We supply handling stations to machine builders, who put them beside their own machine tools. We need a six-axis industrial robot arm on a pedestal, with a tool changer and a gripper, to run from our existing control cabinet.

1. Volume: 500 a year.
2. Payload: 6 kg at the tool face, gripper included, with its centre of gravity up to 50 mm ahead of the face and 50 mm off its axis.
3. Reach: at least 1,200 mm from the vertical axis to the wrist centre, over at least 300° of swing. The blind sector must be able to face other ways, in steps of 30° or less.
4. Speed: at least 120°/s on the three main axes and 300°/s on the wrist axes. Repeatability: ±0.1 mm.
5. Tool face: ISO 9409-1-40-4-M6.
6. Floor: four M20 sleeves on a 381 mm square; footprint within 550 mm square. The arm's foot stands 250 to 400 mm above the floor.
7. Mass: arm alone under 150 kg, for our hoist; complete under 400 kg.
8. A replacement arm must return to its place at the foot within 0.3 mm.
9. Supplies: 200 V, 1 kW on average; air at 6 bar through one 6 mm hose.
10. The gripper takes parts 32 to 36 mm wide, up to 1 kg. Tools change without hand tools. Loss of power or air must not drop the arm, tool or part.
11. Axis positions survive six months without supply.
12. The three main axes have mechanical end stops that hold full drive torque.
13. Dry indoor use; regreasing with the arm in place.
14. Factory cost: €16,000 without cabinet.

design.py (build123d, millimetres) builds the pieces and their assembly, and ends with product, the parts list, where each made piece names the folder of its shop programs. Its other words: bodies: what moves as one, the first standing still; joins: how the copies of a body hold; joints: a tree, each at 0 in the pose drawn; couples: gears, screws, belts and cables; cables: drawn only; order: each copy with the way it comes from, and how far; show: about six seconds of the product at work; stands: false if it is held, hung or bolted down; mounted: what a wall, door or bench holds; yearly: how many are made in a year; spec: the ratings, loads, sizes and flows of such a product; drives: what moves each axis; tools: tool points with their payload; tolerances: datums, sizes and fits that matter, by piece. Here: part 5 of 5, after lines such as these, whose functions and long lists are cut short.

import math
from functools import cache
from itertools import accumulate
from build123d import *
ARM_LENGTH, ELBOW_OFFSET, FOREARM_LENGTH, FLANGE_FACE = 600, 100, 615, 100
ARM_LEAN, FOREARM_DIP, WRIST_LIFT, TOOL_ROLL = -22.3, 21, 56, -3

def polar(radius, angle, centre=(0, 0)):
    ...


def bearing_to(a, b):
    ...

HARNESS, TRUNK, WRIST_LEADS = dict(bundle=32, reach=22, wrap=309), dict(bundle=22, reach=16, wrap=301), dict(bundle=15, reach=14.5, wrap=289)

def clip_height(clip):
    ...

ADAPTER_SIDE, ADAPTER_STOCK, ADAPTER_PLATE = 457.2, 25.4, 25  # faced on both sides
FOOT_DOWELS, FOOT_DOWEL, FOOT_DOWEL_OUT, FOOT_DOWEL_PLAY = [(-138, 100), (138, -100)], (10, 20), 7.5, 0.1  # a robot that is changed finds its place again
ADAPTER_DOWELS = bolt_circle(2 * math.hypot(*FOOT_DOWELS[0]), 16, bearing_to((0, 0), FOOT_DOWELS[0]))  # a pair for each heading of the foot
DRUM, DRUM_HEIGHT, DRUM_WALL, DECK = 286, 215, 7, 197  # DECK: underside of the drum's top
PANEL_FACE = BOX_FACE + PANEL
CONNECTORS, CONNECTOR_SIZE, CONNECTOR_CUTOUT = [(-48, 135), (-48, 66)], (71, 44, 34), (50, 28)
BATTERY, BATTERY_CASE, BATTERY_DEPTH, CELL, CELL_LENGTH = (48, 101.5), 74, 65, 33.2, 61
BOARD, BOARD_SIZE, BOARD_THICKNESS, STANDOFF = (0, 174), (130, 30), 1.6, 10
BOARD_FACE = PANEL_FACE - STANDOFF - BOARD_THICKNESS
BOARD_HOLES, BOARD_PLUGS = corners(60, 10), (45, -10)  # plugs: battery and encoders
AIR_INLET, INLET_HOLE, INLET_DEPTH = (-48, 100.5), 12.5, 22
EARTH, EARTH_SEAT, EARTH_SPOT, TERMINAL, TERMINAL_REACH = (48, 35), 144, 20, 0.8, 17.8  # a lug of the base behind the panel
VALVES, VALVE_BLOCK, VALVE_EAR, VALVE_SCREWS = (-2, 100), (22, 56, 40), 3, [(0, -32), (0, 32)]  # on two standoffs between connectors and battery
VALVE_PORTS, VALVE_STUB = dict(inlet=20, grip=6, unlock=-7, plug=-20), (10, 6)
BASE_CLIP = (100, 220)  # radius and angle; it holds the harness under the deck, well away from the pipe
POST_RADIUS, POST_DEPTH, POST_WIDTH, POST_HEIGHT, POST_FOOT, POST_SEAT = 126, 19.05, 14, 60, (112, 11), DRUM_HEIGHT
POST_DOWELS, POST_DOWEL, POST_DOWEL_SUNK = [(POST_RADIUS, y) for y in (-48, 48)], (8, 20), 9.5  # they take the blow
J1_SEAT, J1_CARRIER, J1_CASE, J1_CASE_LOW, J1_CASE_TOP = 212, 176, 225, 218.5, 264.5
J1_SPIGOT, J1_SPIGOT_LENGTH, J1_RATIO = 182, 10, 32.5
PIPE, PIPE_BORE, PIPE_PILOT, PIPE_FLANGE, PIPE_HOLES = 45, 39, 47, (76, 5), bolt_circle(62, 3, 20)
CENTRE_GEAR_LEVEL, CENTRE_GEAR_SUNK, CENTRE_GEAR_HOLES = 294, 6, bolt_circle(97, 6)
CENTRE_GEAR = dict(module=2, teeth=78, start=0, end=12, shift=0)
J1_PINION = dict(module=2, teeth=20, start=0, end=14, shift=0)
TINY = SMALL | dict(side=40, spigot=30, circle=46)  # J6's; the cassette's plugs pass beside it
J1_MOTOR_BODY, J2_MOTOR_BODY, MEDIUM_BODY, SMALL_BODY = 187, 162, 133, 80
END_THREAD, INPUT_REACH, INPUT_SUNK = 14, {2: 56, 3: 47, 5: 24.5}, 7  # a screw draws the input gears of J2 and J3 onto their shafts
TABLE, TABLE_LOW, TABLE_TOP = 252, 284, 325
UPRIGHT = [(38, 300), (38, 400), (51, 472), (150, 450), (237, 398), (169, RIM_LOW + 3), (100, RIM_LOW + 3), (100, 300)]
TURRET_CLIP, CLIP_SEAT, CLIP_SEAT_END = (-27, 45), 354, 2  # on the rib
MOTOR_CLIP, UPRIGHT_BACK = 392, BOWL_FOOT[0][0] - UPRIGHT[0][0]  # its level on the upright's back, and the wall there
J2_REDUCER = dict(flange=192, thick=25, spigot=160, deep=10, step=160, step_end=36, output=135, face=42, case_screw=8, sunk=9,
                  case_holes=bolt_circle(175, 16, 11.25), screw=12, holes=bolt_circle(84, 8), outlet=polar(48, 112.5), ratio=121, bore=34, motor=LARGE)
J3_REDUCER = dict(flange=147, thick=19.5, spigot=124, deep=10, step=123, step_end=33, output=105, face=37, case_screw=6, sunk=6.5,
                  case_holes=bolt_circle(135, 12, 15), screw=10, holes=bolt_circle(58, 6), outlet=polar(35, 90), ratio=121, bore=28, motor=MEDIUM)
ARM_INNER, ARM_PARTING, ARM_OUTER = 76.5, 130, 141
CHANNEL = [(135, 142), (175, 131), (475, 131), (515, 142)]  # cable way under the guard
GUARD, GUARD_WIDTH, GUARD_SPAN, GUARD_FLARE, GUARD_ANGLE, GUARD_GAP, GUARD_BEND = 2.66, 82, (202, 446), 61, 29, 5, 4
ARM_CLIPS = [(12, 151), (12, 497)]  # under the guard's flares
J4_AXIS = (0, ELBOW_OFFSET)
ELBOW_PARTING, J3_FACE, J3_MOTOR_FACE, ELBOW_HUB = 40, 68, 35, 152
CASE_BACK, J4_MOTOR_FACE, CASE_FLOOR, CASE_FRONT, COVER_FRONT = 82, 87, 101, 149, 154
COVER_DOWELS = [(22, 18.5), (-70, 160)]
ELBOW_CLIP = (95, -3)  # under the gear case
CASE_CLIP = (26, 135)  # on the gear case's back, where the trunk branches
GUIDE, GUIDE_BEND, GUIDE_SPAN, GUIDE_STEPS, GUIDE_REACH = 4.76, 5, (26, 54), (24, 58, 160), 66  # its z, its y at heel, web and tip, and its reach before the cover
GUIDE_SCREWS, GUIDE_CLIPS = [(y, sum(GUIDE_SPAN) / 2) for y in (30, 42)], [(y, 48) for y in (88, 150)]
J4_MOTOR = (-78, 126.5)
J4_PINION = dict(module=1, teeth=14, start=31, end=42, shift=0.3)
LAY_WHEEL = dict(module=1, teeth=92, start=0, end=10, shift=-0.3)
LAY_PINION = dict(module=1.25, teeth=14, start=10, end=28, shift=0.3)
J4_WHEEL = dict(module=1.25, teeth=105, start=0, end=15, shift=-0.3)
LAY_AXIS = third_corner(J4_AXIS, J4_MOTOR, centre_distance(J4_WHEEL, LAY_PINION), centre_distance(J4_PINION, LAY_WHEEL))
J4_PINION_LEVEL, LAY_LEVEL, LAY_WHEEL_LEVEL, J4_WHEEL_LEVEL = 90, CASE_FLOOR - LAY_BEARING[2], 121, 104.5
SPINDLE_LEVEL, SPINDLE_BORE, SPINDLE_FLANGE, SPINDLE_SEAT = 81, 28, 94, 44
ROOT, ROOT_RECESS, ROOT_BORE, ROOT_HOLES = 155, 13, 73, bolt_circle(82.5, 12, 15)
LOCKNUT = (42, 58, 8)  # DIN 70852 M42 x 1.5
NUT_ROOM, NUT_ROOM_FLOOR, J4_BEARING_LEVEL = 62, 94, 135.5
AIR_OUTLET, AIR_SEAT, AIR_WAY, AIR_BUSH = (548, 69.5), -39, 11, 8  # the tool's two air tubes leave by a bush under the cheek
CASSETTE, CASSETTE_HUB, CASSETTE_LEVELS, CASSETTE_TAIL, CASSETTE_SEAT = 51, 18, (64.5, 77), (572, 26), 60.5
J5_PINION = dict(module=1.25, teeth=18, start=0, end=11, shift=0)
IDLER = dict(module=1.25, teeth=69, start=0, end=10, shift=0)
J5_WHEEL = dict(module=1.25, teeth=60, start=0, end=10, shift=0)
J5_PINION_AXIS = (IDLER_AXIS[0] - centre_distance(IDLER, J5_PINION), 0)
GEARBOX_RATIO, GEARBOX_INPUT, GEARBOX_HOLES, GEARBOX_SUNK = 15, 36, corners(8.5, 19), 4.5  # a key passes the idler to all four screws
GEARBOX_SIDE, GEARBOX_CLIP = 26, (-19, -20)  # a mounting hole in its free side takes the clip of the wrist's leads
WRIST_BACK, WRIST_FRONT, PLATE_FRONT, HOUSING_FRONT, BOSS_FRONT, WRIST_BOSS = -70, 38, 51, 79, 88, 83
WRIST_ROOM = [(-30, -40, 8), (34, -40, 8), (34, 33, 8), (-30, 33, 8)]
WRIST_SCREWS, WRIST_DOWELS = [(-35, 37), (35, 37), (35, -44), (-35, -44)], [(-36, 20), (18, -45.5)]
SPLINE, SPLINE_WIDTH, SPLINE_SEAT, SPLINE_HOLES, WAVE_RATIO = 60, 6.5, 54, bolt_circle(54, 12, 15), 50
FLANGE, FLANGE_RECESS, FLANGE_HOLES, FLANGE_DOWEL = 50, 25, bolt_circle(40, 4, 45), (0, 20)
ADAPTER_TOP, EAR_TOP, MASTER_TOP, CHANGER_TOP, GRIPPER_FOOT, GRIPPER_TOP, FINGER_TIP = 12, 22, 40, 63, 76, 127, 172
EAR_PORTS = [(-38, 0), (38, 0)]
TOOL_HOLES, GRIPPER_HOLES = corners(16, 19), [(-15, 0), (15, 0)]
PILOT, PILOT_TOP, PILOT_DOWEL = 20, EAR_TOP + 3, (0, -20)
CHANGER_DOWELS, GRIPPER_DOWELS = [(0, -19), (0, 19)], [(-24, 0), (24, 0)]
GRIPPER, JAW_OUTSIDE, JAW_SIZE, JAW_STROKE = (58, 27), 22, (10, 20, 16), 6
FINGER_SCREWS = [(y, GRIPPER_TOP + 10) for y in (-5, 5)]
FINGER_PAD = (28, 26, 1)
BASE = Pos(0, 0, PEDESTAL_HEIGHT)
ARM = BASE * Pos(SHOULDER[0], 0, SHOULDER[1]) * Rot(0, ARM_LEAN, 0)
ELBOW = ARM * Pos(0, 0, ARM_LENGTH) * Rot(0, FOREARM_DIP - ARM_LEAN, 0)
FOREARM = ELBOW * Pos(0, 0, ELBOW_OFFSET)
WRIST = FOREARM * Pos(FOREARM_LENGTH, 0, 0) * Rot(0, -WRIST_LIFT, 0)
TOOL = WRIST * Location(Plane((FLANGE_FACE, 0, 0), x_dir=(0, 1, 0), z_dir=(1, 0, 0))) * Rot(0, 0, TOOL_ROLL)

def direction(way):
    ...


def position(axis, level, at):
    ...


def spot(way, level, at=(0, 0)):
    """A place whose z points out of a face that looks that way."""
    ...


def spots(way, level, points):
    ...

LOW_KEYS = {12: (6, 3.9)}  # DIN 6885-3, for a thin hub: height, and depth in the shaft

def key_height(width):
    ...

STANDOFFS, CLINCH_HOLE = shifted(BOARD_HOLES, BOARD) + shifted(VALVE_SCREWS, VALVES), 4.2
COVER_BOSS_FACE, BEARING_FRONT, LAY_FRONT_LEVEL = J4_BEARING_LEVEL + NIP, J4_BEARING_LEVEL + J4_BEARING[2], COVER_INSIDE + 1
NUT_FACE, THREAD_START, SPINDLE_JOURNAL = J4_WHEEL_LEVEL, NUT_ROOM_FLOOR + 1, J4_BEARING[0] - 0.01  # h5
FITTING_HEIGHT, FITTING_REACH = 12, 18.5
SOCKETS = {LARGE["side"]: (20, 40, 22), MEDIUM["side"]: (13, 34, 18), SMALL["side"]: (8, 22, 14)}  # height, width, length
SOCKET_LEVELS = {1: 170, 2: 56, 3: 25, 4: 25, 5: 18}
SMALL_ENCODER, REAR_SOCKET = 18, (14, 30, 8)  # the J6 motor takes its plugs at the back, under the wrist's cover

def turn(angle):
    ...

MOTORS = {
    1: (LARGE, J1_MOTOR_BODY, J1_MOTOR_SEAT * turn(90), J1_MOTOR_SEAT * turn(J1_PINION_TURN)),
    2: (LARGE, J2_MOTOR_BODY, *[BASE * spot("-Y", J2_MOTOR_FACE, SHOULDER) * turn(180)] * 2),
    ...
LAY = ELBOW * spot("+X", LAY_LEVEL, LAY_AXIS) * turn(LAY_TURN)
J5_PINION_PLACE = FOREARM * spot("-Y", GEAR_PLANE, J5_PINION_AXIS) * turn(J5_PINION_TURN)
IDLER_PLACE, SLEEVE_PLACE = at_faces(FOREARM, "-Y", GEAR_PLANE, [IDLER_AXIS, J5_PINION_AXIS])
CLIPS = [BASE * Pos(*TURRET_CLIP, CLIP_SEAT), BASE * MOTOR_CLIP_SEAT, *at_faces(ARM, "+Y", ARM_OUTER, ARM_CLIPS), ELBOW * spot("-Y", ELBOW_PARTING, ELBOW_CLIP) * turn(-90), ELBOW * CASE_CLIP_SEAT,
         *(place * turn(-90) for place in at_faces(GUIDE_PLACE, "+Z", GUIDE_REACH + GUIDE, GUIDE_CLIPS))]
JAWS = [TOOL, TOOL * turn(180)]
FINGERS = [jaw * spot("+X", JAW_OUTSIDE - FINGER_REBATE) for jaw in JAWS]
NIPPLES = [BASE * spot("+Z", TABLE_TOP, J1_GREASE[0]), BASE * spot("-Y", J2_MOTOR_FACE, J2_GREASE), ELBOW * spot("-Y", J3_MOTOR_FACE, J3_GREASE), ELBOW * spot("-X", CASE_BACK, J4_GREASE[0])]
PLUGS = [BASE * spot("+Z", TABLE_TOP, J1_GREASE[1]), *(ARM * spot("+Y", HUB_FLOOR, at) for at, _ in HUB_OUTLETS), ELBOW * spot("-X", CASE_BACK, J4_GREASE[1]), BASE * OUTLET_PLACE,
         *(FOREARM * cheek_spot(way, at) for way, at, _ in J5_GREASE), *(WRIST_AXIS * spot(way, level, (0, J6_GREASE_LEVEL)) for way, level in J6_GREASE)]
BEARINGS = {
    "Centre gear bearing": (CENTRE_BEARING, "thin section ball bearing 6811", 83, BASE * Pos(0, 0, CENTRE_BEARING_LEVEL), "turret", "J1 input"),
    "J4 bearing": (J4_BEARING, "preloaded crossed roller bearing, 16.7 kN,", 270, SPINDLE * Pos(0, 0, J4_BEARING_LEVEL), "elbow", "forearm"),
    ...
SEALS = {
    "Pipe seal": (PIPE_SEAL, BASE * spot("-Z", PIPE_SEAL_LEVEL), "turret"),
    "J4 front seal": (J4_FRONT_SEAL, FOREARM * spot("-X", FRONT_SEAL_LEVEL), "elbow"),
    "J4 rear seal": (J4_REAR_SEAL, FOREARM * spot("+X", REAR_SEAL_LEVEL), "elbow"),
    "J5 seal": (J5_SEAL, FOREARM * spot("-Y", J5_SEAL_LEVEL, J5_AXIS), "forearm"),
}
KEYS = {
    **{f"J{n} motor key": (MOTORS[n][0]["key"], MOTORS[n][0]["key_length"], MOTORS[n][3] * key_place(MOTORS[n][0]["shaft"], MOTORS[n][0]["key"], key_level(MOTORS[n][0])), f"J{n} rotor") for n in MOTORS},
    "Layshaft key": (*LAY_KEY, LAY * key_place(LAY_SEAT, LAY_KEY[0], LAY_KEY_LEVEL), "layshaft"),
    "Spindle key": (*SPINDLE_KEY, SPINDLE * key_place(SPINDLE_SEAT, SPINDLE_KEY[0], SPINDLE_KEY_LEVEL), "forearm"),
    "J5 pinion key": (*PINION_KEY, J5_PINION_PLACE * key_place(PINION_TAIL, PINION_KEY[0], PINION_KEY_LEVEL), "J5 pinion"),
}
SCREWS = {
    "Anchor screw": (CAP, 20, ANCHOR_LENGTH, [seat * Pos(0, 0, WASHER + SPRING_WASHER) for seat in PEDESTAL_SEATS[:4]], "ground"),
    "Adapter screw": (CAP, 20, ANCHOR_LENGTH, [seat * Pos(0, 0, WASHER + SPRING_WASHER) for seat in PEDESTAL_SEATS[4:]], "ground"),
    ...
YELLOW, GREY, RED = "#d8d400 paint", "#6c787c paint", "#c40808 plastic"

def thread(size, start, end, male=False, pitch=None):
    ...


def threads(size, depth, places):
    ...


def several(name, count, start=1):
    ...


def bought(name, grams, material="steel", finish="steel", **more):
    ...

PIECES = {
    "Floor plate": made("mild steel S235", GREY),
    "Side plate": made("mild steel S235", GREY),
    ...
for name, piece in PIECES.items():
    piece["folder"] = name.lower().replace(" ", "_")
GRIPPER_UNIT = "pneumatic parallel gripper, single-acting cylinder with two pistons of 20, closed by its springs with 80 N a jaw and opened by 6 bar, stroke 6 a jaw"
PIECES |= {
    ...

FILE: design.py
    "Gripper body": bought(GRIPPER_UNIT, 200, "aluminium", "#808080 anodised aluminium", threads=threads(5, 10, spots("-Z", GRIPPER_FOOT, GRIPPER_HOLES))),
    "Gripper jaw": bought(GRIPPER_UNIT, 30, threads=threads(4, JAW_SIZE[0], spots("+X", JAW_OUTSIDE, FINGER_SCREWS))),
    "Finger pad": bought("self-adhesive grip pad {} x {} x {}, nbr".format(*FINGER_PAD), 0.9, "rubber NBR", "black rubber"),
    "Grease nipple": bought("cone-head grease nipple M6 (DIN 71412 A)", 3.1, finish="zinc steel", threads=[thread(6, (0, 0, -5.5), (0, 0, 0), True)]),
    "Grease plug": bought("sealing screw plug M6, hexagon socket 3", 0.8, threads=[thread(6, (0, 0, 0), (0, 0, -5), True)]),
}

# Rated and peak torque, brake torque in N m, power in W, top speed, grams
MOTOR_DATA = {1: (4, 12, 8, 1400, 4000, 8200), 2: (4, 12, 8, 1400, 4000, 7400), 3: (2, 6, 3, 750, 5000, 3600), 4: (2, 6, 3, 750, 5000, 3600),
              5: (0.64, 1.9, 0.9, 200, 5000, 1150), 6: (0.32, 0.95, 0.5, 100, 5000, 680)}
BODIES = {
    "ground": [],
    "turret": ["Turret-1", "J1 reducer case-1", "J1 O-ring-1", "J2 reducer case-1", "J2 O-ring-1", *several("Stop pin", 2), *several("Stop buffer", 2),
               "Grease nipple-1", "Grease nipple-2", "Grease plug-1"],
    "J1 input": ["J1 reducer input-1", "Centre gear-1"],
    "J1 rotor": ["J1 pinion-1", "J1 end washer-1"],
    "lower arm": ["Lower arm-1", "J2 reducer output-1", "J3 reducer output-1", "Shoulder cap-1", "Elbow cap-1", "Shoulder cap O-ring-1", "Elbow cap O-ring-1", "Cable guard-1",
                  *several("Guard spacer", 4), "Shoulder stop pin-1", "Stop buffer-3", "Elbow stop pin-1", "Elbow stop buffer-1", *several("J2 hub washer", 8), *several("J3 hub washer", 6),
                  *several("Grease plug", 2, 2), *several("Port O-ring", 2, 5)],
    "J2 rotor": ["J2 reducer input-1"],
    "elbow": ["Elbow housing-1", "J3 reducer case-1", "J3 O-ring-1", "Gear cover-1", "Cover dowel-1", "Cover dowel-2", "Cable hood-1", "J4 retainer-1", "Loop guide-1",
              "Grease nipple-3", "Grease nipple-4", "Grease plug-4"],
    "J3 rotor": ["J3 reducer input-1"],
    "J4 rotor": ["J4 pinion-1"],
    "layshaft": ["Layshaft-1", "Lay wheel-1"],
    "forearm": ["Forearm-1", "J4 spindle-1", "J4 wheel-1", "Spindle locknut-1", "Gear side cover-1", "Cable side cover-1", "J5 gearbox case-1", "Idler pin-1", "Idler spacer-1", "J5 shim-1", "Tube bush-1",
                "Pinion sleeve-1", "J5 pinion bearing-1", "Cassette case-1", "Wrist clip band-1", "Wrist clip liner-1", *several("Grease plug", 2, 6)],
    "J5 rotor": ["J5 gearbox input-1"],
    "J5 pinion": ["J5 pinion-1", "J5 gearbox output-1", "J5 end washer-1"],
    "J5 idler": ["J5 idler-1"],
    "wrist": ["Wrist body-1", "J5 wheel-1", "Trunnion-1", "Cassette rotor-1", "Wrist cover-1", "Wrist dowel-1", "Wrist dowel-2", "Motor plate-1", "Reducer housing-1", "J6 circular spline-1", "Bearing retainer-1",
              *several("Grease plug", 2, 8)],
    "J6 rotor": ["J6 wave generator-1", "J6 end washer-1"],
    "flange": ["Tool flange-1", "J6 flexspline-1", "Output ring-1", "Flange dowel-1", "Flange adapter-1", "Ear plate-1", "Air fitting-1", "Air fitting-2", "Changer master-1", "Changer tool plate-1",
               "Changer dowel-1", "Gripper adapter-1", *several("Adapter dowel", 4), "Gripper body-1", *several("Port O-ring", 4)],
    "left jaw": ["Gripper jaw-1", "Finger-1", "Finger pad-1"],
    "right jaw": ["Gripper jaw-2", "Finger-2", "Finger pad-2"],
}
MOTOR_BODIES = {1: "turret", 2: "turret", 3: "elbow", 4: "elbow", 5: "forearm", 6: "wrist"}


def each(name):
    return several(name, len(SCREWS[name][3]))


def clip(n):
    return [f"Clip band-{n}", f"Clip liner-{n}"]


def motor_unit(n):
    return [f"J{n} motor-1", f"J{n} motor rotor-1", f"J{n} encoder-1"]


def rings(name):
    return [f"{name} outer ring-1", f"{name} inner ring-1"]


for n, (rated, peak, brake, watts, rpm, grams) in MOTOR_DATA.items():
    unit = f"AC servo motor {MOTORS[n][0]['side']:g} x {MOTORS[n][1]}, 200 V, {watts} W, {rated} N m rated, {peak} N m peak, {rpm} rpm, with oil-tight shaft, 24 V brake {brake} N m and absolute encoder"
    PIECES[f"J{n} motor"] = bought(unit, 0.72 * grams, finish="black paint")
    PIECES[f"J{n} motor rotor"] = bought(unit, 0.23 * grams, threads=threads(MOTORS[n][0]["end_screw"], END_THREAD, [spot("-Z", -MOTORS[n][0]["out"])]))
    PIECES[f"J{n} encoder"] = bought(unit, 0.05 * grams, "PBT-GF30", RED)
    BODIES[MOTOR_BODIES[n]] += motor_unit(n)[::2]
    BODIES[f"J{n} rotor"].append(motor_unit(n)[1])
for name, (sizes, kind, grams, _, *bodies) in BEARINGS.items():
    for copy, body, share in zip(rings(name), bodies, (0.6, 0.4)):
        PIECES[copy[:-2]] = bought("{} {} x {} x {}".format(kind, *sizes), share * grams, "bearing steel", "ground steel")
        BODIES[body].append(copy)
for n, body in enumerate(("turret", "turret", "lower arm", "lower arm", "elbow", "elbow", "elbow", "elbow"), 1):
    BODIES[body] += clip(n)
for name, (sizes, _, body) in SEALS.items():
    PIECES[name] = bought("rotary shaft seal {} x {} x {}, single lip, nbr".format(*sizes), sizes[1] * sizes[2] * (sizes[1] - sizes[0]) / 400, "rubber NBR", "black rubber")
    BODIES[body].append(f"{name}-1")
for name, (width, length, _, body) in KEYS.items():
    form = "DIN6885-3 B" if width in LOW_KEYS else "DIN6885 A"
    PIECES[name] = bought(f"parallel key {form} {width} x {key_height(width)} x {length}, steel C45", width * key_height(width) * length * 0.0073)
    BODIES[body].append(f"{name}-1")
for name, (standard, size, length, _, body) in SCREWS.items():
    PIECES[name] = {"bought": f"{standard} M{size}x{length}"}
    BODIES[body] += each(name)
for name in ("Shoulder cap screw", "Elbow cap screw"):
    PIECES[name]["finish"] = YELLOW  # the heads are painted with the caps
PIECES["Anchor screw"]["hosted"] = True  # they go into sleeves that are set in the floor
PIECES["J4 spindle"]["threads"] = [thread(LOCKNUT[0], (0, 0, THREAD_START), (0, 0, NUT_FACE + 0.7), True, 1.5)]


def world(frame, *point):
    return [round(v, 4) for v in (frame * Pos(*point)).position]


def heading(frame, *vector):
    return [round(v, 6) for v in (frame * Pos(*Vector(*vector).normalized())).position - frame.position]


def hinge(name, on, moves, frame, way="+Z", **more):
    return {"name": name, "type": "hinge", "on": on, "moves": moves, "at": world(frame, 0, 0, 0), "axis": heading(frame, *direction(way)), **more}


# The ranges are the controller's, from the pose as drawn; the buffers of J1 to J3 meet just beyond them.
# They are the bare arm's: a cell narrows J2 over its pedestal, and J5 for its tool
JOINTS = [
    hinge("J1", "ground", "turret", BASE * Pos(0, 0, J1_CASE_TOP), range=[0, 340]),
    hinge("J2", "turret", "lower arm", ARM, "+Y", range=[-90 - ARM_LEAN, 160 - ARM_LEAN]),
    hinge("J3", "lower arm", "elbow", ELBOW, "+Y", range=[-280, 35]),
    hinge("J4", "elbow", "forearm", FOREARM * Pos(CASE_FRONT, 0, 0), "+X", range=[-190, 190]),
    hinge("J5", "forearm", "wrist", WRIST, "+Y", range=[WRIST_LIFT - 140, WRIST_LIFT + 140]),
    hinge("J6", "wrist", "flange", TOOL, range=[-360, 360]),
    {**hinge("grip", "flange", "left jaw", JAWS[0] * Pos(0, 0, GRIPPER_TOP), "-X", range=[0, JAW_STROKE]), "type": "slide"},
    {**hinge("right jaw", "flange", "right jaw", JAWS[1] * Pos(0, 0, GRIPPER_TOP), "-X", range=[0, JAW_STROKE]), "type": "slide"},
    hinge("J1 input", "turret", "J1 input", BASE * Pos(0, 0, CENTRE_GEAR_LEVEL)),
    hinge("layshaft", "elbow", "layshaft", LAY),
    hinge("J5 idler", "forearm", "J5 idler", IDLER_PLACE, "-Z"),
    hinge("J5 pinion", "forearm", "J5 pinion", J5_PINION_PLACE, "-Z"),
    *(hinge(f"J{n} rotor", body, f"J{n} rotor", MOTORS[n][3], "+Z" if n == 1 else "-Z") for n, body in MOTOR_BODIES.items()),
]


def geared(follows, drive, follower, driver, between):
    return {"follows": follows, "drive": drive, "ratio": -driver["teeth"] / follower["teeth"], "between": between}


def in_unit(follows, drive, ratio, between):
    return {"follows": follows, "drive": drive, "ratio": ratio, "between": between, "unit": True}


COUPLES = [
    in_unit("J1 input", "J1", -J1_RATIO, ["J1 reducer input-1", "J1 reducer carrier-1"]),
    geared("J1 rotor", "J1 input", J1_PINION, CENTRE_GEAR, ["J1 pinion-1", "Centre gear-1"]),
    in_unit("J2 rotor", "J2", J2_REDUCER["ratio"], ["J2 reducer input-1", "J2 reducer output-1"]),
    in_unit("J3 rotor", "J3", -J3_REDUCER["ratio"], ["J3 reducer input-1", "J3 reducer output-1"]),
    geared("layshaft", "J4", LAY_PINION, J4_WHEEL, ["Layshaft-1", "J4 wheel-1"]),
    geared("J4 rotor", "layshaft", J4_PINION, LAY_WHEEL, ["J4 pinion-1", "Lay wheel-1"]),
    geared("J5 idler", "J5", IDLER, J5_WHEEL, ["J5 idler-1", "J5 wheel-1"]),
    geared("J5 pinion", "J5 idler", J5_PINION, IDLER, ["J5 pinion-1", "J5 idler-1"]),
    in_unit("J5 rotor", "J5 pinion", GEARBOX_RATIO, ["J5 gearbox input-1", "J5 gearbox output-1"]),
    in_unit("J6 rotor", "J6", -WAVE_RATIO, ["J6 wave generator-1", "J6 flexspline-1"]),
]
# Rated and peak torque at the joint: the motor's times the ratio less the losses, or the reducer's limit; degrees a second
RATINGS = {1: (400, 1150, 150), 2: (412, 1029, 160), 3: (167, 412, 170), 4: (85, 170, 400), 5: (24, 65, 400), 6: (12, 34, 520)}
DRIVES = [{"joint": f"J{n}", "by": motor_unit(n)[:2], "rated": rated, "peak": peak, "speed": speed, "brake": True} for n, (rated, peak, speed) in RATINGS.items()]
DRIVES += [{"joint": joint, "by": ["Gripper body-1", jaw], "rated": 80, "peak": 80, "speed": 60} for joint, jaw in (("grip", "Gripper jaw-1"), ("right jaw", "Gripper jaw-2"))]

PRESSED = [
    *((f"{cap} O-ring", part) for cap in ("Shoulder cap", "Elbow cap") for part in (cap, "Lower arm")),  # stretched into the groove and squeezed in the bore
    ("Cassette rotor", "Trunnion"), ("Tube bush", "Forearm"), *((f"J{n} motor key", f"J{n} motor rotor") for n in MOTORS),
    ("Lay wheel", "Layshaft"), ("J4 wheel", "J4 spindle"),
    ("Pipe seal", "Turret"), ("J4 front seal", "Gear cover"), ("J4 rear seal", "Elbow housing"), ("J5 seal", "Forearm"),
    ("Centre gear bearing inner ring", "Centre gear"), ("Layshaft rear bearing inner ring", "Layshaft"), ("Layshaft front bearing inner ring", "Layshaft"), ("J5 pinion bearing", "Pinion sleeve"),
    ("Idler bearing outer ring", "J5 idler"), ("Idler bearing inner ring", "Idler pin"), ("J5 gear side bearing inner ring", "J5 wheel"),
    ("J5 cable side bearing inner ring", "Trunnion"), ("Flange dowel", "Tool flange"), ("Changer dowel", "Flange adapter"),
]
JOINS = [
    *([f"{wall}-{n}", plate, "weld"] for wall in ("Side plate", "Web") for n in (1, 2) for plate in ("Floor plate-1", "Top plate-1")),  # MIG fillets
    *([f"Web-{a}", f"Side plate-{b}", "weld"] for a in (1, 2) for b in (1, 2)),
    *([f"{a}-1", f"{b}-1", "press"] for a, b in PRESSED),
    *([insert, "Connector panel-1", "press"] for insert in several("Standoff", len(STANDOFFS)) + several("Clinch nut", 2)),
    *([f"{pin}-{n}", part, "press"] for pin, part in (("Cover dowel", "Elbow housing-1"), ("Wrist dowel", "Wrist body-1"), ("Foot dowel", "Adapter plate-1"), ("Post dowel", "Base-1")) for n in (1, 2)),
    *([pin, "Gripper adapter-1", "press"] for pin in several("Adapter dowel", 4)),
    *([cap, pin, "glue"] for cap, pin in zip([*several("Stop buffer", 3), "Elbow stop buffer-1"], [*several("Stop pin", 2), "Shoulder stop pin-1", "Elbow stop pin-1"])),
    *([f"Finger pad-{n}", f"Finger-{n}", "glue"] for n in (1, 2)),
]


# ---- Order of assembly
def put(what, frame=BASE, way="+Z", travel=60):
    """A copy, a list of copies or a group, which comes in from that side of the frame."""
    return {"put": [what] if isinstance(what, str) else list(what), "from": heading(frame, *direction(way)), "travel": travel}


def first(what):
    return {"put": [what] if isinstance(what, str) else list(what)}


def screw_in(name):
    return put(each(name), SCREWS[name][3][0], "+Z", SCREWS[name][2] + 2)


def one_by_one(name, travel):
    return [put(copy, place, "+Z", travel) for copy, place in zip(each(name), SCREWS[name][3])]


def keyed(name):
    return put(f"{name}-1", KEYS[name][2], "+Z", 10)


def group(name, *steps):
    return {"group": name, "steps": list(steps)}


def motor_group(n, *steps):
    return group(f"J{n} motor", first(motor_unit(n)), *steps)


def greased(n):
    return put(f"Grease nipple-{n}", NIPPLES[n - 1], "+Z", 12)


def plugged(n):
    return put(f"Grease plug-{n}", PLUGS[n - 1], "+Z", 8)


def capped(name):
    return group(name, first(f"{name}-1"), put(f"{name} O-ring-1", ARM, "-Y", 10)), put(f"@{name}", ARM, "+Y", 15), screw_in(f"{name} screw")


def clipped(n):
    return put(clip(n), CLIPS[n - 1], "+Z", 20)


# The J5 drive leaves its seat by tilting until the gearbox stands in the side opening, and is then drawn out along its own axis
J5_PIVOT, J5_TILT = (366, 0), 36
J5_DRIVE_WAY = {"put": ["@J5 drive"], "turn": {"at": world(FOREARM, *J5_PIVOT, 0), "axis": heading(FOREARM, 0, 0, 1), "angle": J5_TILT},
                "from": heading(FOREARM, *polar(1, J5_TILT), 0), "travel": 170}
MESH_SIDE = ELBOW * spot("+X", 0) * turn(bearing_to(LAY_AXIS, J4_AXIS))
# The harness is laid before its clips and covers go on. The flat joints of the grease rooms get flange sealant, and the rooms are filled as they are closed
ORDER = [
    first("Floor plate-1"), put(several("Side plate", 2), travel=20), put(several("Web", 2), travel=260), put("Top plate-1"),
    put(several("Washer", 4), travel=10), put(several("Spring washer", 4), travel=10), screw_in("Anchor screw"),
    put("Adapter plate-1"), put(several("Washer", 4, 5), travel=10), put(several("Spring washer", 4, 5), travel=10), screw_in("Adapter screw"), put(several("Foot dowel", 2), travel=15),
    group("panel",
          first("Connector panel-1"), put(several("Standoff", len(STANDOFFS)), BASE, "+X", 12), put(several("Clinch nut", 2), BASE, "-X", 5),
          put(["Power connector-1", "Signal connector-1"], BASE, "+X", 20), screw_in("Connector screw"),
          put("Battery case-1", BASE, "+X", 70), screw_in("Battery case screw"), put("Air inlet-1", BASE, "+X", 25), put("Inlet nut-1", BASE, "-X", 25),
          put("Backup board-1", BASE, "-X", 20), screw_in("Board screw"), put("Valve block-1", BASE, "-X", 20), screw_in("Valve screw")),
    group("turret",
          first("Turret-1"), put("Pipe seal-1", way="-Z", travel=65), put("Stop pin-1", way="-Z", travel=25), put("Stop buffer-1", way="-Z", travel=20),
          put("Stop pin-2", way="+Y", travel=25), put("Stop buffer-2", way="+Y", travel=20), *one_by_one("Turret stop set screw", 45)),
    group("centre gear", first("Centre gear-1"), put(rings("Centre gear bearing"), travel=15)),
    group("waist",
          first(["J1 reducer carrier-1", "J1 reducer case-1", "J1 reducer input-1"]), put("J1 O-ring-1", travel=30), put("@centre gear", travel=20), screw_in("Centre gear screw"),
          put("@turret", travel=80), screw_in("J1 case screw"), put("Cable pipe-1", way="-Z", travel=125), screw_in("Pipe screw")),
    group("robot",
          first("Base-1"), plugged(5), put(several("Post dowel", 2), travel=12), put("Stop post-1", travel=15), screw_in("Post screw"), put("@waist", travel=80), screw_in("J1 carrier screw"),
          put(["Base clip band-1", "Base clip liner-1"], way="-Z", travel=20), screw_in("Base clip screw")),
    put("@robot"), screw_in("Foot screw"), put(["Earth terminal-1", "Terminal sleeve-1"], BASE, "+X", 20), screw_in("Earth screw"),
    put("@panel", BASE, "+X", 80), screw_in("Panel screw"), put(several("Cell", 4), BASE, "+X", 70), put("Contact cap-1", BASE, "+X", 10), put("Battery lid-1", BASE, "+X", 20), screw_in("Lid screw"),
    greased(1), plugged(1), greased(2), clipped(1), clipped(2), *one_by_one("Turret clip screw", 12),
    group("J2 reducer", first(["J2 reducer case-1", "J2 reducer output-1"]), put("J2 O-ring-1", BASE, "-Y", 30)),
    put("@J2 reducer", BASE, "+Y"), screw_in("J2 case screw"),
    motor_group(2, keyed("J2 motor key"), put("J2 reducer input-1", BASE, "+Y", 30), screw_in("J2 draw screw")), put("@J2 motor", BASE, "-Y", 200), screw_in("J2 motor screw"),
    motor_group(1, keyed("J1 motor key"), put("J1 pinion-1", way="-Z", travel=30), put("J1 end washer-1", way="-Z", travel=10), screw_in("J1 end screw, thread lock")),
    put("@J1 motor", travel=250), screw_in("J1 motor screw"),
    group("lower arm",
          first("Lower arm-1"), put("Shoulder stop pin-1", ARM, "-Y", 55), put("Stop buffer-3", ARM, "-Y", 20), put("Elbow stop pin-1", ARM, "-Y", 45), put("Elbow stop buffer-1", ARM, "-Y", 20),
          *one_by_one("Arm stop set screw", 60), plugged(2), plugged(3), put(several("Port O-ring", 2, 5), ARM, "-Y", 20)),
    put("@lower arm", ARM, "+Y", 80), put(several("J2 hub washer", 8), ARM, "+Y", 25), screw_in("J2 hub screw"), *capped("Shoulder cap"),
    group("J5 drive",
          first(["J5 gearbox case-1", "J5 gearbox input-1", "J5 gearbox output-1"]), motor_group(5, keyed("J5 motor key")), put("@J5 motor", FOREARM, "-X", 30), screw_in("J5 motor screw")),
    group("tool flange", first("Tool flange-1"), put("Flange dowel-1", TOOL, travel=10)),
    group("J6 output",
          first("Reducer housing-1"), put(rings("J6 bearing"), WRIST, "+X", 20), put("Bearing retainer-1", WRIST, "+X", 10), screw_in("Retainer screw"), put("@tool flange", WRIST, "+X", 30),
          put("Output ring-1", WRIST, "-X", 40), put(["J6 circular spline-1", "J6 flexspline-1"], WRIST, "-X", 40), screw_in("Spline screw"), screw_in("Cup screw"), plugged(8), plugged(9)),
    motor_group(6, keyed("J6 motor key"), put("Motor plate-1", WRIST, "+X", 30), screw_in("J6 motor screw"), put("J6 wave generator-1", WRIST, "+X", 20),
                put("J6 end washer-1", WRIST, "+X", 10), screw_in("J6 end screw, thread lock")),
    group("wrist",
          first("Wrist body-1"), put(several("Wrist dowel", 2), WRIST, "+X", 10), put("@J6 motor", WRIST, "+X", 110), put("@J6 output", WRIST, "+X", 30), screw_in("Housing screw")),
    group("pinion sleeve", first("Pinion sleeve-1"), put("J5 pinion bearing-1", FOREARM, "-Y", 20)),
    group("J5 pinion", first("J5 pinion-1"), put("@pinion sleeve", FOREARM, "+Y", 90), keyed("J5 pinion key")),
    group("idler", first("J5 idler-1"), put(rings("Idler bearing"), FOREARM, "-Y", 15), put("Idler pin-1", FOREARM, "-Y", 20), put("Idler spacer-1", FOREARM, "+Y", 10)),
    group("J5 wheel", first("J5 wheel-1"), put(rings("J5 gear side bearing"), FOREARM, "+Y", 25)),
    group("trunnion", first("Trunnion-1"), put(rings("J5 cable side bearing"), FOREARM, "-Y", 20)),
    # The J4 wheel runs between the lay wheel and the rear bearing: it is laid into mesh from the side, and both go in together
    group("J4 gears", first("Layshaft-1"), keyed("Layshaft key"), put("Lay wheel-1", ELBOW, "+X", 35), put(rings("Layshaft front bearing"), ELBOW, "+X", 12),
          put(rings("Layshaft rear bearing"), ELBOW, "-X", 12), put("J4 wheel-1", MESH_SIDE, "+X", 50)),
    group("gear cover",
          first("Gear cover-1"), put("J4 front seal-1", ELBOW, "-X", 25), put(rings("J4 bearing"), ELBOW, "-X", 20), put("J4 retainer-1", ELBOW, "-X", 10), screw_in("J4 retainer screw")),
    group("forearm",
          first("Forearm-1"), J5_DRIVE_WAY, put("@J5 pinion", FOREARM, "-Y", 100), put("J5 end washer-1", FOREARM, "+Y", 70), screw_in("J5 end screw, thread lock"),
          put("J5 seal-1", FOREARM, "-Y", 35), put("Tube bush-1", FOREARM, "-Z", 15), plugged(6), plugged(7),
          put("@wrist", FOREARM, "+X", 150), put("@J5 wheel", FOREARM, "-Y", 40), screw_in("J5 wheel screw"), put("J5 shim-1", FOREARM, "+Y", 30), put("@trunnion", FOREARM, "+Y", 40), screw_in("Trunnion screw"),
          put(["Cassette case-1", "Cassette rotor-1"], FOREARM, "+Y", 40), screw_in("Cassette screw"), put("Wrist cover-1", WRIST, "-X", 10), screw_in("Wrist cover screw"),
          put("@idler", FOREARM, "-Y", 25), screw_in("Idler screw"), put("Sleeve set screw-1", FOREARM, "-Z", 45), screw_in("Gearbox screw"),
          put("J4 spindle-1", FOREARM, "-X", 20), screw_in("Root screw"), put("@gear cover", FOREARM, "-X", 80), keyed("Spindle key"), put("@J4 gears", FOREARM, "-X", 60), put("Spindle locknut-1", FOREARM, "-X", 40)),
    group("J3 reducer", first(["J3 reducer case-1", "J3 reducer output-1"]), put("J3 O-ring-1", ELBOW, "-Y", 30)),
    motor_group(3, keyed("J3 motor key"), put("J3 reducer input-1", ELBOW, "+Y", 30), screw_in("J3 draw screw")),
    motor_group(4, keyed("J4 motor key"), put("J4 pinion-1", ELBOW, "+X", 30), screw_in("J4 draw screw")),
    group("upper arm",
          first("Elbow housing-1"), put("J4 rear seal-1", ELBOW, "+X", 80), put(several("Cover dowel", 2), ELBOW, "+X", 12),
          put("@forearm", ELBOW, "+X", 80), *(put(name, ELBOW, "+X", 20) for name in each("Gear cover screw")), put("@J3 reducer", ELBOW, "+Y"), screw_in("J3 case screw"), greased(3),
          greased(4), plugged(4), put("@J3 motor", ELBOW, "-Y", 70), screw_in("J3 motor screw"), put("@J4 motor", ELBOW, "-X"), screw_in("J4 motor screw"),
          put("Loop guide-1", ELBOW, "+X", 10), screw_in("Guide screw")),
    put("@upper arm", ARM, "-Y"), put(several("J3 hub washer", 6), ARM, "+Y", 25), screw_in("J3 hub screw"), *capped("Elbow cap"), clipped(3), clipped(4), screw_in("Arm clip screw"),
    clipped(5), clipped(6), *one_by_one("Elbow clip screw", 12), clipped(7), clipped(8), screw_in("Guide clip screw"), put("Cable hood-1", ELBOW, "+Z", 110), screw_in("Hood screw"),
    put(["Wrist clip band-1", "Wrist clip liner-1"], FOREARM, "+Y", 55), screw_in("Wrist clip screw"),
    put(several("Guard spacer", 4), ARM, "+Y", 10), put("Cable guard-1", ARM, "+Y", 20), screw_in("Guard screw"),
    put("Gear side cover-1", FOREARM, "-Y", 10), screw_in("Gear side screw"), put("Cable side cover-1", FOREARM, "+Y", 10), screw_in("Cable side screw"),
    group("flange adapter", first("Flange adapter-1"), put("Changer dowel-1", TOOL, travel=10)), put("@flange adapter", TOOL, travel=15), screw_in("Flange screw"),
    group("ear plate", first("Ear plate-1"), put(several("Air fitting", 2), TOOL, "-Z", 10), put(several("Port O-ring", 2), TOOL, travel=5)),
    put("@ear plate", TOOL, travel=20), put(["Changer master-1", "Changer tool plate-1"], TOOL, travel=10), put(each("Master screw"), TOOL, travel=65),
    group("gripper adapter", first("Gripper adapter-1"), put(several("Adapter dowel", 2), TOOL, "-Z", 10), put(several("Adapter dowel", 2, 3), TOOL, travel=10),
          put("Port O-ring-3", TOOL, "-Z", 5), put("Port O-ring-4", TOOL, travel=5)),
    *(group(f"finger {n}", first(f"Finger-{n}"), put(f"Finger pad-{n}", finger, "-Z", 5)) for n, finger in enumerate(FINGERS, 1)),
    group("gripper",
          first(["Gripper body-1", *several("Gripper jaw", 2)]), put("@gripper adapter", TOOL, "-Z", 10), screw_in("Gripper screw"),
          put("@finger 1", FINGERS[0], travel=10), screw_in("Left finger screw"), put("@finger 2", FINGERS[1], travel=10), screw_in("Right finger screw")),
    put("@gripper", TOOL, travel=20), screw_in("Tool plate screw"),
]

# ---- Harness
# The servo amplifiers, the supplies and the two-channel stop circuit, which cuts both, are in the cabinet.
# Each motor has a power and an encoder cable that run unbroken from the panel to its keyed plugs. All are screened robot cables for a torsion of 360 degrees a metre each way.
# Power connector, 200 V three-phase from one amplifier an axis, and 24 V 3.5 A for the brakes, which close when it drops:
#   J1 and J2 (15 A peak) 4 x 1.5 mm2, J3 and J4 (9 A peak) 4 x 0.75 mm2, J5 (4 A peak) and J6 (2.7 A peak) 4 x 0.34 mm2, each with its brake pair.
#   It has pins, so the live cable ends in sockets: 1 to 18 are U, V and W of J1 to J6, 19 and 20 the brakes, 21 earth.
# Signal connector, 5 V 1.8 A and a serial pair for each encoder, 24 V 0.2 A for the two air valves behind the panel.
#   It has sockets: 1 to 12 are the pairs of J1 to J6, 13 and 14 the 5 V, 15 and 16 the backup, 17 to 19 the valves, 20 the screens; 21 is free.
# Cores that share a pole meet in a crimped splice at the connector's back.
# The two cables of J6 plug into the cassette (5 A) in the forearm's cheek; its three tapes plug into the back of the J6 motor, under the wrist's cover.
# Battery, 6 V 1 mA from four D cells, which are changed with the controller on: through the backup board's fuse and diode to the signal connector's backup pins and on to all six encoders.
# Earth: from the power connector to its own screw on the base, and with the power to each motor's frame.
# Air, 6 bar: from the inlet to the valves, then a tube to each port of the changer. One unlocks it; the other runs on through it and the adapter, and opens the gripper. Without air both hold.
# J1 twists the harness over the 0.7 m from the base's clip to the turret's two, 240 degrees a metre each way: it is clamped untwisted at the middle of the range, and so lies twisted at this end.
# J4 twists the wrist's leads over the 0.65 m from the gear case's clip to the gearbox's, 290 degrees a metre each way. Both lengths are greased in a loose sleeve, and every plug lies beyond a clip.
FRAMES = {"ground": BASE, "turret": BASE, "lower arm": ARM, "elbow": ELBOW, "forearm": FOREARM, "wrist": WRIST, "flange": TOOL}
UP, DOWN, AHEAD, BACK, LEFT, RIGHT = (0, 0, 1), (0, 0, -1), (1, 0, 0), (-1, 0, 0), (0, 1, 0), (0, -1, 0)
LINES = {"J1 power": 11, "J1 encoder": 6, "J2 power": 11, "J2 encoder": 6, "J3 power": 8, "J3 encoder": 6, "J4 power": 8, "J4 encoder": 6,
         "J5 power": 6, "J5 encoder": 5, "J6 power": 6, "J6 encoder": 5, "unlock tube": 4, "grip tube": 4}


def pairs(*rows):
    """The places of lines across a bundle, from rows of two lines and the place of the first; the second lies opposite."""
    return {name: (u, side * v) for *names, u, v in rows for name, side in zip(names, (1, -1))}


def in_a_row(level, *names):
    edges = list(accumulate((LINES[name] for name in names), initial=0))
    return {name: (level, (a + b - edges[-1]) / 2) for name, a, b in zip(names, edges, edges[1:])}


TRUNK_LANES = pairs(("J4 power", "J3 power", 5.7, 4), ("J4 encoder", "J3 encoder", 0, 8), ("J5 power", "J6 power", -5.7, 5.7), ("grip tube", "unlock tube", 0, 2.8)) | {"J5 encoder": (-8.5, 0), "J6 encoder": (-3.5, 0)}
HARNESS_LANES = pairs(("J1 power", "J2 power", -8.9, 5.5), ("J2 encoder", "J1 encoder", -1.5, 12.9)) | {name: (u + 5.5, v) for name, (u, v) in TRUNK_LANES.items()}
MOTOR_LANES = pairs(("J2 encoder", "J1 encoder", 0, 7.5)) | {"J1 power": (5.5, 0), "J2 power": (-5.5, 0)}
WRIST_LANES = pairs(("J5 power", "J6 power", 0.8, 4.4), ("J5 encoder", "J6 encoder", -4.3, 2.5), ("grip tube", "unlock tube", 5.1, 2))
WRIST_ROW = ("J6 power", "unlock tube", "J6 encoder", "J5 encoder", "grip tube", "J5 power")
CHANNEL_LANES = in_a_row(3, "J3 encoder", "J3 power", "J4 power", "J4 encoder") | in_a_row(-4, *WRIST_ROW)


def reflected(vector, normal):
    return vector - normal * (2 * vector.dot(normal) / normal.dot(normal))


def laid(start, *way, end):
    """The cross sections of a bundle along its way; their first axis turns evenly from the side start to the side end."""
    points, ways = [Vector(world(FRAMES[body], *point)) for body, point, _ in way], [Vector(heading(FRAMES[body], *along)) for body, _, along in way]
    sides, runs = [Vector(heading(FRAMES[way[0][0]], *start))], [0]
    for a, b, before, after in zip(points, points[1:], ways, ways[1:]):
        sides.append(reflected(reflected(sides[-1], b - a), after - reflected(before, b - a)))
        runs.append(runs[-1] + (b - a).length)
    last = Vector(heading(FRAMES[way[-1][0]], *end))
    twist = math.degrees(math.atan2(sides[-1].cross(last).dot(ways[-1]), sides[-1].dot(last)))
    return [(body, FRAMES[body].inverse() * Location(Plane(point, x_dir=side, z_dir=along)) * turn(twist * run / runs[-1]))
            for (body, *_), point, along, side, run in zip(way, points, ways, sides, runs)]


def lane(sections, at):
    return [(body, (place * Pos(*at)).position, heading(place, *UP)) for body, place in sections]


def cable(diameter, *way, finish="black rubber"):
    return {"d": diameter, "finish": finish, "through": [[body, world(FRAMES[body], *point), heading(FRAMES[body], *along)] for body, point, along in way]}


CLIP_RISE = clip_height(TRUNK)
IN_BASE_CLIP = ("ground", (*polar(*BASE_CLIP), DECK - clip_height(HARNESS)), (*polar(1, BASE_CLIP[1] - 90), 0))
BASE_CLIP_SIDE = (*polar(-0.25, BASE_CLIP[1]), 1)
# A slack loop lets the panel be drawn off; behind the clip the harness hangs free in a spiral, and rises through the pipe
IN_BASE = [*laid(RIGHT, ("ground", (55, -52, 84), (-1, 0, -0.6)), ("ground", (8, -64, 68), (-1, -0.55, 0)), ("ground", (-40, -100, 124), (-0.2, -0.1, 1)), IN_BASE_CLIP, end=BASE_CLIP_SIDE)[:-1],
           *laid(BASE_CLIP_SIDE, IN_BASE_CLIP, ("ground", (-100, 15, 160), (0.15, 1, -0.45)), ("ground", (-48, 92, 100), (0.7, 0.3, -0.75)), ("ground", (-2, 55, 35), (0.15, -1, -0.1)),
                 *(("ground", (0, 0, z), UP) for z in (90, 150, J1_SEAT - PIPE_FLANGE[1])), ("turret", (0, 0, TABLE_TOP - 5), UP), end=BACK)]

ON_UPRIGHT = laid(BACK, *(("turret", (UPRIGHT[0][0] - CLIP_RISE, 0, MOTOR_CLIP + z), UP) for z in (0, 6)), end=BACK)
ON_ARM, ON_GUIDE, ON_PLATE, ON_CASE = ARM_OUTER + CLIP_RISE, COVER_FRONT + GUIDE_REACH + GUIDE + CLIP_RISE, ELBOW_PARTING - CLIP_RISE, CASE_BACK - CLIP_RISE
IN_CHANNEL, CHANNEL_SIDE = [("lower arm", (0, CHANNEL[1][1] + 7.5, z), UP) for z in (GUARD_SPAN[0] + 4, GUARD_SPAN[1] - 4)], LEFT
# A loop over the end of J2, then under the guard
TO_ARM = laid(BACK, ("turret", (-5.5, 0, TABLE_TOP - 5), UP), *(("turret", (TURRET_CLIP[0], y, CLIP_SEAT + CLIP_RISE), LEFT) for y in (TURRET_CLIP[1], 105)),
              ("turret", (55, 180, 385), (1, 0.15, 0.35)), ("turret", (135, 182, 460), (0.2, -0.1, 1)), ("lower arm", (ARM_CLIPS[0][0], ON_ARM, ARM_CLIPS[0][1]), UP), IN_CHANNEL[0], end=CHANNEL_SIDE)
# A loop over the end of J3, along the guide through the lower arm's plane, under the gear case and up its back
TO_ELBOW = laid(CHANNEL_SIDE, IN_CHANNEL[1], ("lower arm", (ARM_CLIPS[1][0], ON_ARM, ARM_CLIPS[1][1]), UP), ("lower arm", (-28, 184, 598), (0, 0.25, 1)), ("elbow", (24, 204, 66), (1, 0.05, 0)),
                ("elbow", (ON_GUIDE - 52, 206, GUIDE_CLIPS[0][1]), AHEAD), *(("elbow", (ON_GUIDE, y, z), RIGHT) for y, z in GUIDE_CLIPS[::-1]), ("elbow", (ON_GUIDE - 10, 38, 26), (-0.5, -0.65, -0.57)),
                *(("elbow", (x, ON_PLATE, ELBOW_CLIP[1]), BACK) for x in (COVER_FRONT + 6, ELBOW_CLIP[0])), ("elbow", (61, ON_PLATE, 33), UP),
                *(("elbow", (ON_CASE, CASE_CLIP[0], CASE_CLIP[1] + z), UP) for z in (-6, 6)), end=BACK)
# A loop under the hood, through the spindle, flat past the J5 motor, and under its plugs to the clip on the gearbox
WRIST_CLIP = (J5_PINION_AXIS[0] + GEARBOX_CLIP[0], GEARBOX_SIDE + clip_height(WRIST_LEADS), GEARBOX_CLIP[1])
TO_FOREARM = laid(DOWN, ("elbow", (28, 22, 184), (-1, -0.15, 0)), ("elbow", (-22, 7, 137), (0, -0.2, -1)), ("elbow", (15, -1, ELBOW_OFFSET), AHEAD), ("elbow", (SPINDLE_LEVEL, *J4_AXIS), AHEAD),
                  ("forearm", (ROOT + 40, 0, 0), AHEAD), ("forearm", (340, 33, -6), AHEAD), end=LEFT)
TO_GEARBOX = laid(LEFT, *(("forearm", (x, *WRIST_CLIP[1:]), AHEAD) for x in (415, WRIST_CLIP[0] + 6)), end=LEFT)
PLUG_BACK, VALVE_BACK = PANEL_FACE - 16, PANEL_FACE - STANDOFF - VALVE_BLOCK[2] - VALVE_STUB[1]
PINS = {"J1": (11, 6), "J5": (-2, 6), "J4": (-15, 6), "J2": (11, -6), "J6": (-2, -6), "J3": (-15, -6)}  # where a motor's cables leave the two connectors


def plug(n, across, up=0):
    return (PLUG_BACK, CONNECTORS[n][0] + across, CONNECTORS[n][1] + up)


def valve(name):
    return (VALVE_BACK, VALVES[0], VALVES[1] + VALVE_PORTS[name])


def line(name, *branch):
    """A cable or tube from the panel, in each bundle that has a lane for it, and on along its own branch."""
    source, kind = name.split()
    way = [("ground", valve(source) if kind == "tube" else plug(kind == "encoder", *PINS[source]), BACK), *lane(IN_BASE, HARNESS_LANES[name])]
    if name in TRUNK_LANES:
        way += [*lane(TO_ARM[1:-1], TRUNK_LANES[name]), *lane([TO_ARM[-1], TO_ELBOW[0]], CHANNEL_LANES[name]), *lane(TO_ELBOW[1:], TRUNK_LANES[name])]
    else:
        way += lane(ON_UPRIGHT, MOTOR_LANES[name])
    if name in WRIST_LANES:
        way += [*lane(TO_FOREARM[:-1], WRIST_LANES[name]), *lane(TO_FOREARM[-1:], in_a_row(0, *WRIST_ROW)[name]), *lane(TO_GEARBOX, WRIST_LANES[name])]
    return cable(LINES[name], *way, *branch, finish="blue plastic" if kind == "tube" else "black rubber")


def into_socket(n, face, across=0, straight=25):
    """The straight end of a cable, which leaves room for its plug, at a face of the motor's socket."""
    motor, _, case, _ = MOTORS[n]
    height, width, length = SOCKETS[motor["side"]]
    out = direction(face)
    at = Vector((motor["side"] + height) / 2 + out.X * height / 2, across + out.Y * width / 2, SOCKET_LEVELS[n] + out.Z * length / 2)
    place = FRAMES[MOTOR_BODIES[n]].inverse() * case
    return [(MOTOR_BODIES[n], world(place, *(at + out * away)), heading(place, *-out)) for away in (straight, 0)]


CHEEK_LANE = AIR_OUTLET[1]
COIL_ANGLES, COIL_FOOT, COIL_PITCH = range(-60, 571, 90), 87, 7  # the air tubes beside the wrist
J6_SOCKET = (WRIST_FRONT - SMALL_BODY - SMALL_ENCODER - REAR_SOCKET[2] / 2, REAR_SOCKET[0] / 2)


def j5_lead(name, z):
    """It turns back over the clip."""
    return line(name, ("forearm", (486, 55, z / 2 - 11), (0, 1, 0.45)), ("forearm", (456, 74, z), BACK), *into_socket(5, "+X", -z, 14))


def j6_lead(name, z):
    return line(name, ("forearm", (494, 52, z / 2 - 18), (0.7, 1, 0.2)), ("forearm", (520, CHEEK_LANE, z - 7), (1, 0.1, 0.3)), *(("forearm", (CASSETTE_TAIL[0] - x, CHEEK_LANE, z), AHEAD) for x in (20, 0)))


def flat_lead(z):
    """From the cassette's hub through its stem, and along the J6 motor to its back."""
    beside = (TINY["side"] / 2 + WRIST_ROOM[1][0]) / 2
    return cable(1.5, ("wrist", (0, CASSETTE_LEVELS[1] - 2, z / 3), RIGHT), ("wrist", (0, beside + 7, z / 3), RIGHT), ("wrist", (-7, beside, z / 3), BACK),
                 ("wrist", (J6_SOCKET[0] + 7, beside, z), BACK), *(("wrist", (J6_SOCKET[0], y, z), RIGHT) for y in (beside - 7, J6_SOCKET[1])))


def tool_tube(name, side, under):
    """An air tube to the changer. Its coil beside the wrist gives the slack for J5 and J6."""
    step = 2.1 * side
    y = CHEEK_LANE + step
    coil = [("wrist", (x, COIL_FOOT + COIL_PITCH * (COIL_ANGLES[-1] - angle) / 360, z), (-math.sin(math.radians(angle)), -0.04, math.cos(math.radians(angle))))
            for angle in COIL_ANGLES for x, z in [polar(30 + step, angle, (76, -14))]]
    return line(name, ("forearm", (486, 55, step - 26), (0.7, 1, -0.1)), ("forearm", (510, y, -25), (1, 0, 0.15)), ("forearm", (AIR_OUTLET[0] - 14, y, -21), AHEAD), *(("forearm", (AIR_OUTLET[0], y, z), DOWN) for z in (-35, AIR_SEAT)),
                ("forearm", (AIR_OUTLET[0] + 14, y, AIR_SEAT - 14), AHEAD), ("forearm", (FOREARM_LENGTH + 15, y + 6, -44), (1, 0.15, 0.45)), *coil, under,
                ("flange", (side * EAR_PORTS[1][0], -FITTING_REACH, ADAPTER_TOP - FITTING_HEIGHT), LEFT))


CABLES = [
    line("J1 power", *into_socket(1, "-Z", -10, 15)),
    line("J1 encoder", *into_socket(1, "-Z", 11, 15)),
    line("J2 power", ("turret", (8, 8, 498), UP), ("turret", (41, -10, 536), (1, -0.55, 0)), *into_socket(2, "-Y")),
    line("J2 encoder", ("turret", (26, -17, 425), (0.1, -0.45, 1)), *into_socket(2, "+X", 0, 14)),
    line("J3 power", ("elbow", (36, 28, 168), (-1, -0.1, 0)), ("elbow", (9, 19, 138), (0, -0.25, -1)), *into_socket(3, "+X", -9)),
    line("J3 encoder", ("elbow", (32, 35, 176), BACK), ("elbow", (-8, 25, 138), (0, -0.3, -1)), *into_socket(3, "+X", 8)),
    line("J4 power", ("elbow", (37, 13, 169), (-1, -0.55, 0)), ("elbow", (5, -12, 144), (0, -0.55, -1)), *into_socket(4, "+Z", 8.5, 21)),
    line("J4 encoder", ("elbow", (45, 3, 176), (-1, -0.75, 0)), ("elbow", (15, -17, 155), (0, -0.5, -1)), *into_socket(4, "+Z", -8.5, 18)),
    j5_lead("J5 power", 5.5), j5_lead("J5 encoder", -5.5), j6_lead("J6 power", -6), j6_lead("J6 encoder", 6), *(flat_lead(z) for z in (-7, 0, 7)),
    tool_tube("grip tube", 1, ("wrist", (86, 60, -50), (0.6, -0.7, 0.2))),
    tool_tube("unlock tube", -1, ("wrist", (100, 25, -58), (0.2, -1, 0))),
    cable(6, ("ground", (PANEL_FACE - INLET_DEPTH, *AIR_INLET), BACK), ("ground", (112, -45, 101), (-1, 0.3, 0.05)), ("ground", (82, -22, 111), (-0.1, 1, 0.55)), ("ground", valve("inlet"), AHEAD), finish="blue plastic"),
    cable(3, ("ground", valve("plug"), BACK), ("ground", (86, -14, 68), (0, -1, -1)), ("ground", (104, -26, 56), AHEAD), ("ground", plug(1, 21, -9), AHEAD)),
    cable(2.5, ("ground", (PANEL_FACE - BATTERY_DEPTH, 48, 130), BACK), ("ground", (76, 48, 152), UP), ("ground", (BOARD_FACE, BOARD_PLUGS[0], BOARD[1]), AHEAD)),
    cable(2.5, ("ground", (BOARD_FACE, BOARD_PLUGS[1], BOARD[1]), BACK), *(("ground", (118, -19, z), DOWN) for z in (146, 96)), ("ground", plug(1, 21, 8), AHEAD)),
    cable(3, ("ground", plug(0, 22), BACK), *(("ground", (125, -19, z), DOWN) for z in (115, 62)), ("ground", (EARTH_SEAT + 2, EARTH[0] - TERMINAL_REACH, EARTH[1]), LEFT), finish="green plastic"),
]


def located(axis, *rows, within=0.025):
    """Pin holes and the seats that set a gear's centre distance, from rows of level and points."""
    return {"features": [{"at": list(position(axis, level, at)), "size": "H7", "position": within} for level, points in rows for at in points]}


TOLERANCES = {
    "Adapter plate": located("Z", (ADAPTER_PLATE - 3, ADAPTER_DOWELS), within=0.05), "Base": located("Z", (3, FOOT_DOWELS), (POST_SEAT - 3, POST_DOWELS), within=0.05),
    "Stop post": located("Y", (3, [(y, POST_DEPTH / 2) for _, y in POST_DOWELS])),
    "Elbow housing": located("X", (CASE_FRONT - 3, COVER_DOWELS), (LAY_LEVEL + 3, [LAY_AXIS]), (J4_MOTOR_FACE + 2, [J4_MOTOR])),
    "Gear cover": located("X", (CASE_FRONT + 3, COVER_DOWELS), (LAY_FRONT_LEVEL + 3, [LAY_AXIS]), (J4_BEARING_LEVEL + 3, [J4_AXIS])),
    "Wrist body": located("X", (WRIST_FRONT - 3, WRIST_DOWELS)), "Motor plate": located("Z", (WRIST_FRONT + 3, WRIST_DOWELS)),
    "Tool flange": located("Z", (-3, [FLANGE_DOWEL])), "Flange adapter": located("Z", (3, [FLANGE_DOWEL]), (ADAPTER_TOP - 3, [PILOT_DOWEL])),
    "Ear plate": located("Z", (3, [(0, 0), PILOT_DOWEL])), "Gripper adapter": located("Z", (3, CHANGER_DOWELS), (GRIPPER_FOOT - CHANGER_TOP - 3, GRIPPER_DOWELS)),
}

# The air's ways through the two plates between the bought units
AIR_WAYS = [{"of": "air", "bar": 6, "bore": 2.5, "in": world(TOOL, *at, start), "out": world(TOOL, *at, end)}
            for at, start, end in [*((at, ADAPTER_TOP, EAR_TOP + 1.5) for at in EAR_PORTS), ((0, 0), CHANGER_TOP - 2.5, GRIPPER_FOOT + 2.5)]]

product = {
    "name": "Six-axis industrial robot arm, 6 kg, on a pedestal",
    "yearly": 500,
    "pieces": PIECES,
    "bodies": BODIES,
    "joins": JOINS,
    "joints": JOINTS,
    "couples": COUPLES,
    "drives": DRIVES,
    "tools": [{"on": "Tool flange-1", "at": world(TOOL, 0, 0, 0), "payload_kg": 6}],
    "cables": CABLES,
    "tolerances": TOLERANCES,
    "order": ORDER,
    "show": [
        {"move": {"J1": 60, "J2": 55, "J3": -45, "J5": 110}, "seconds": 1.4},
        {"move": {"J2": 72, "J3": -40, "J5": 92, "J6": 90}, "seconds": 0.6},
        {"move": {"grip": JAW_STROKE, "right jaw": JAW_STROKE}, "seconds": 0.3},
        {"move": {"J1": 180, "J2": 25, "J3": -55, "J4": 90, "J5": 20, "J6": -90}, "seconds": 1.4},
        {"move": {"J2": 60, "J3": -40, "J4": 0, "J5": 105}, "seconds": 0.9},
        {"move": {"grip": 0, "right jaw": 0}, "seconds": 0.3},
        {"move": {f"J{n}": 0 for n in MOTORS}, "seconds": 1.6},
    ],
    "stands": False,
    "mounted": ["Floor plate-1", *each("Anchor screw")],
    # The arm's 136 kg; the pedestal's 190 kg and the tool's 1 kg are estimates
    "spec": {"grams": 327000, "volts": 200, "watts": 1000, "mates": [["Tool flange-1", "PCD 40"]], "flows": AIR_WAYS},
}
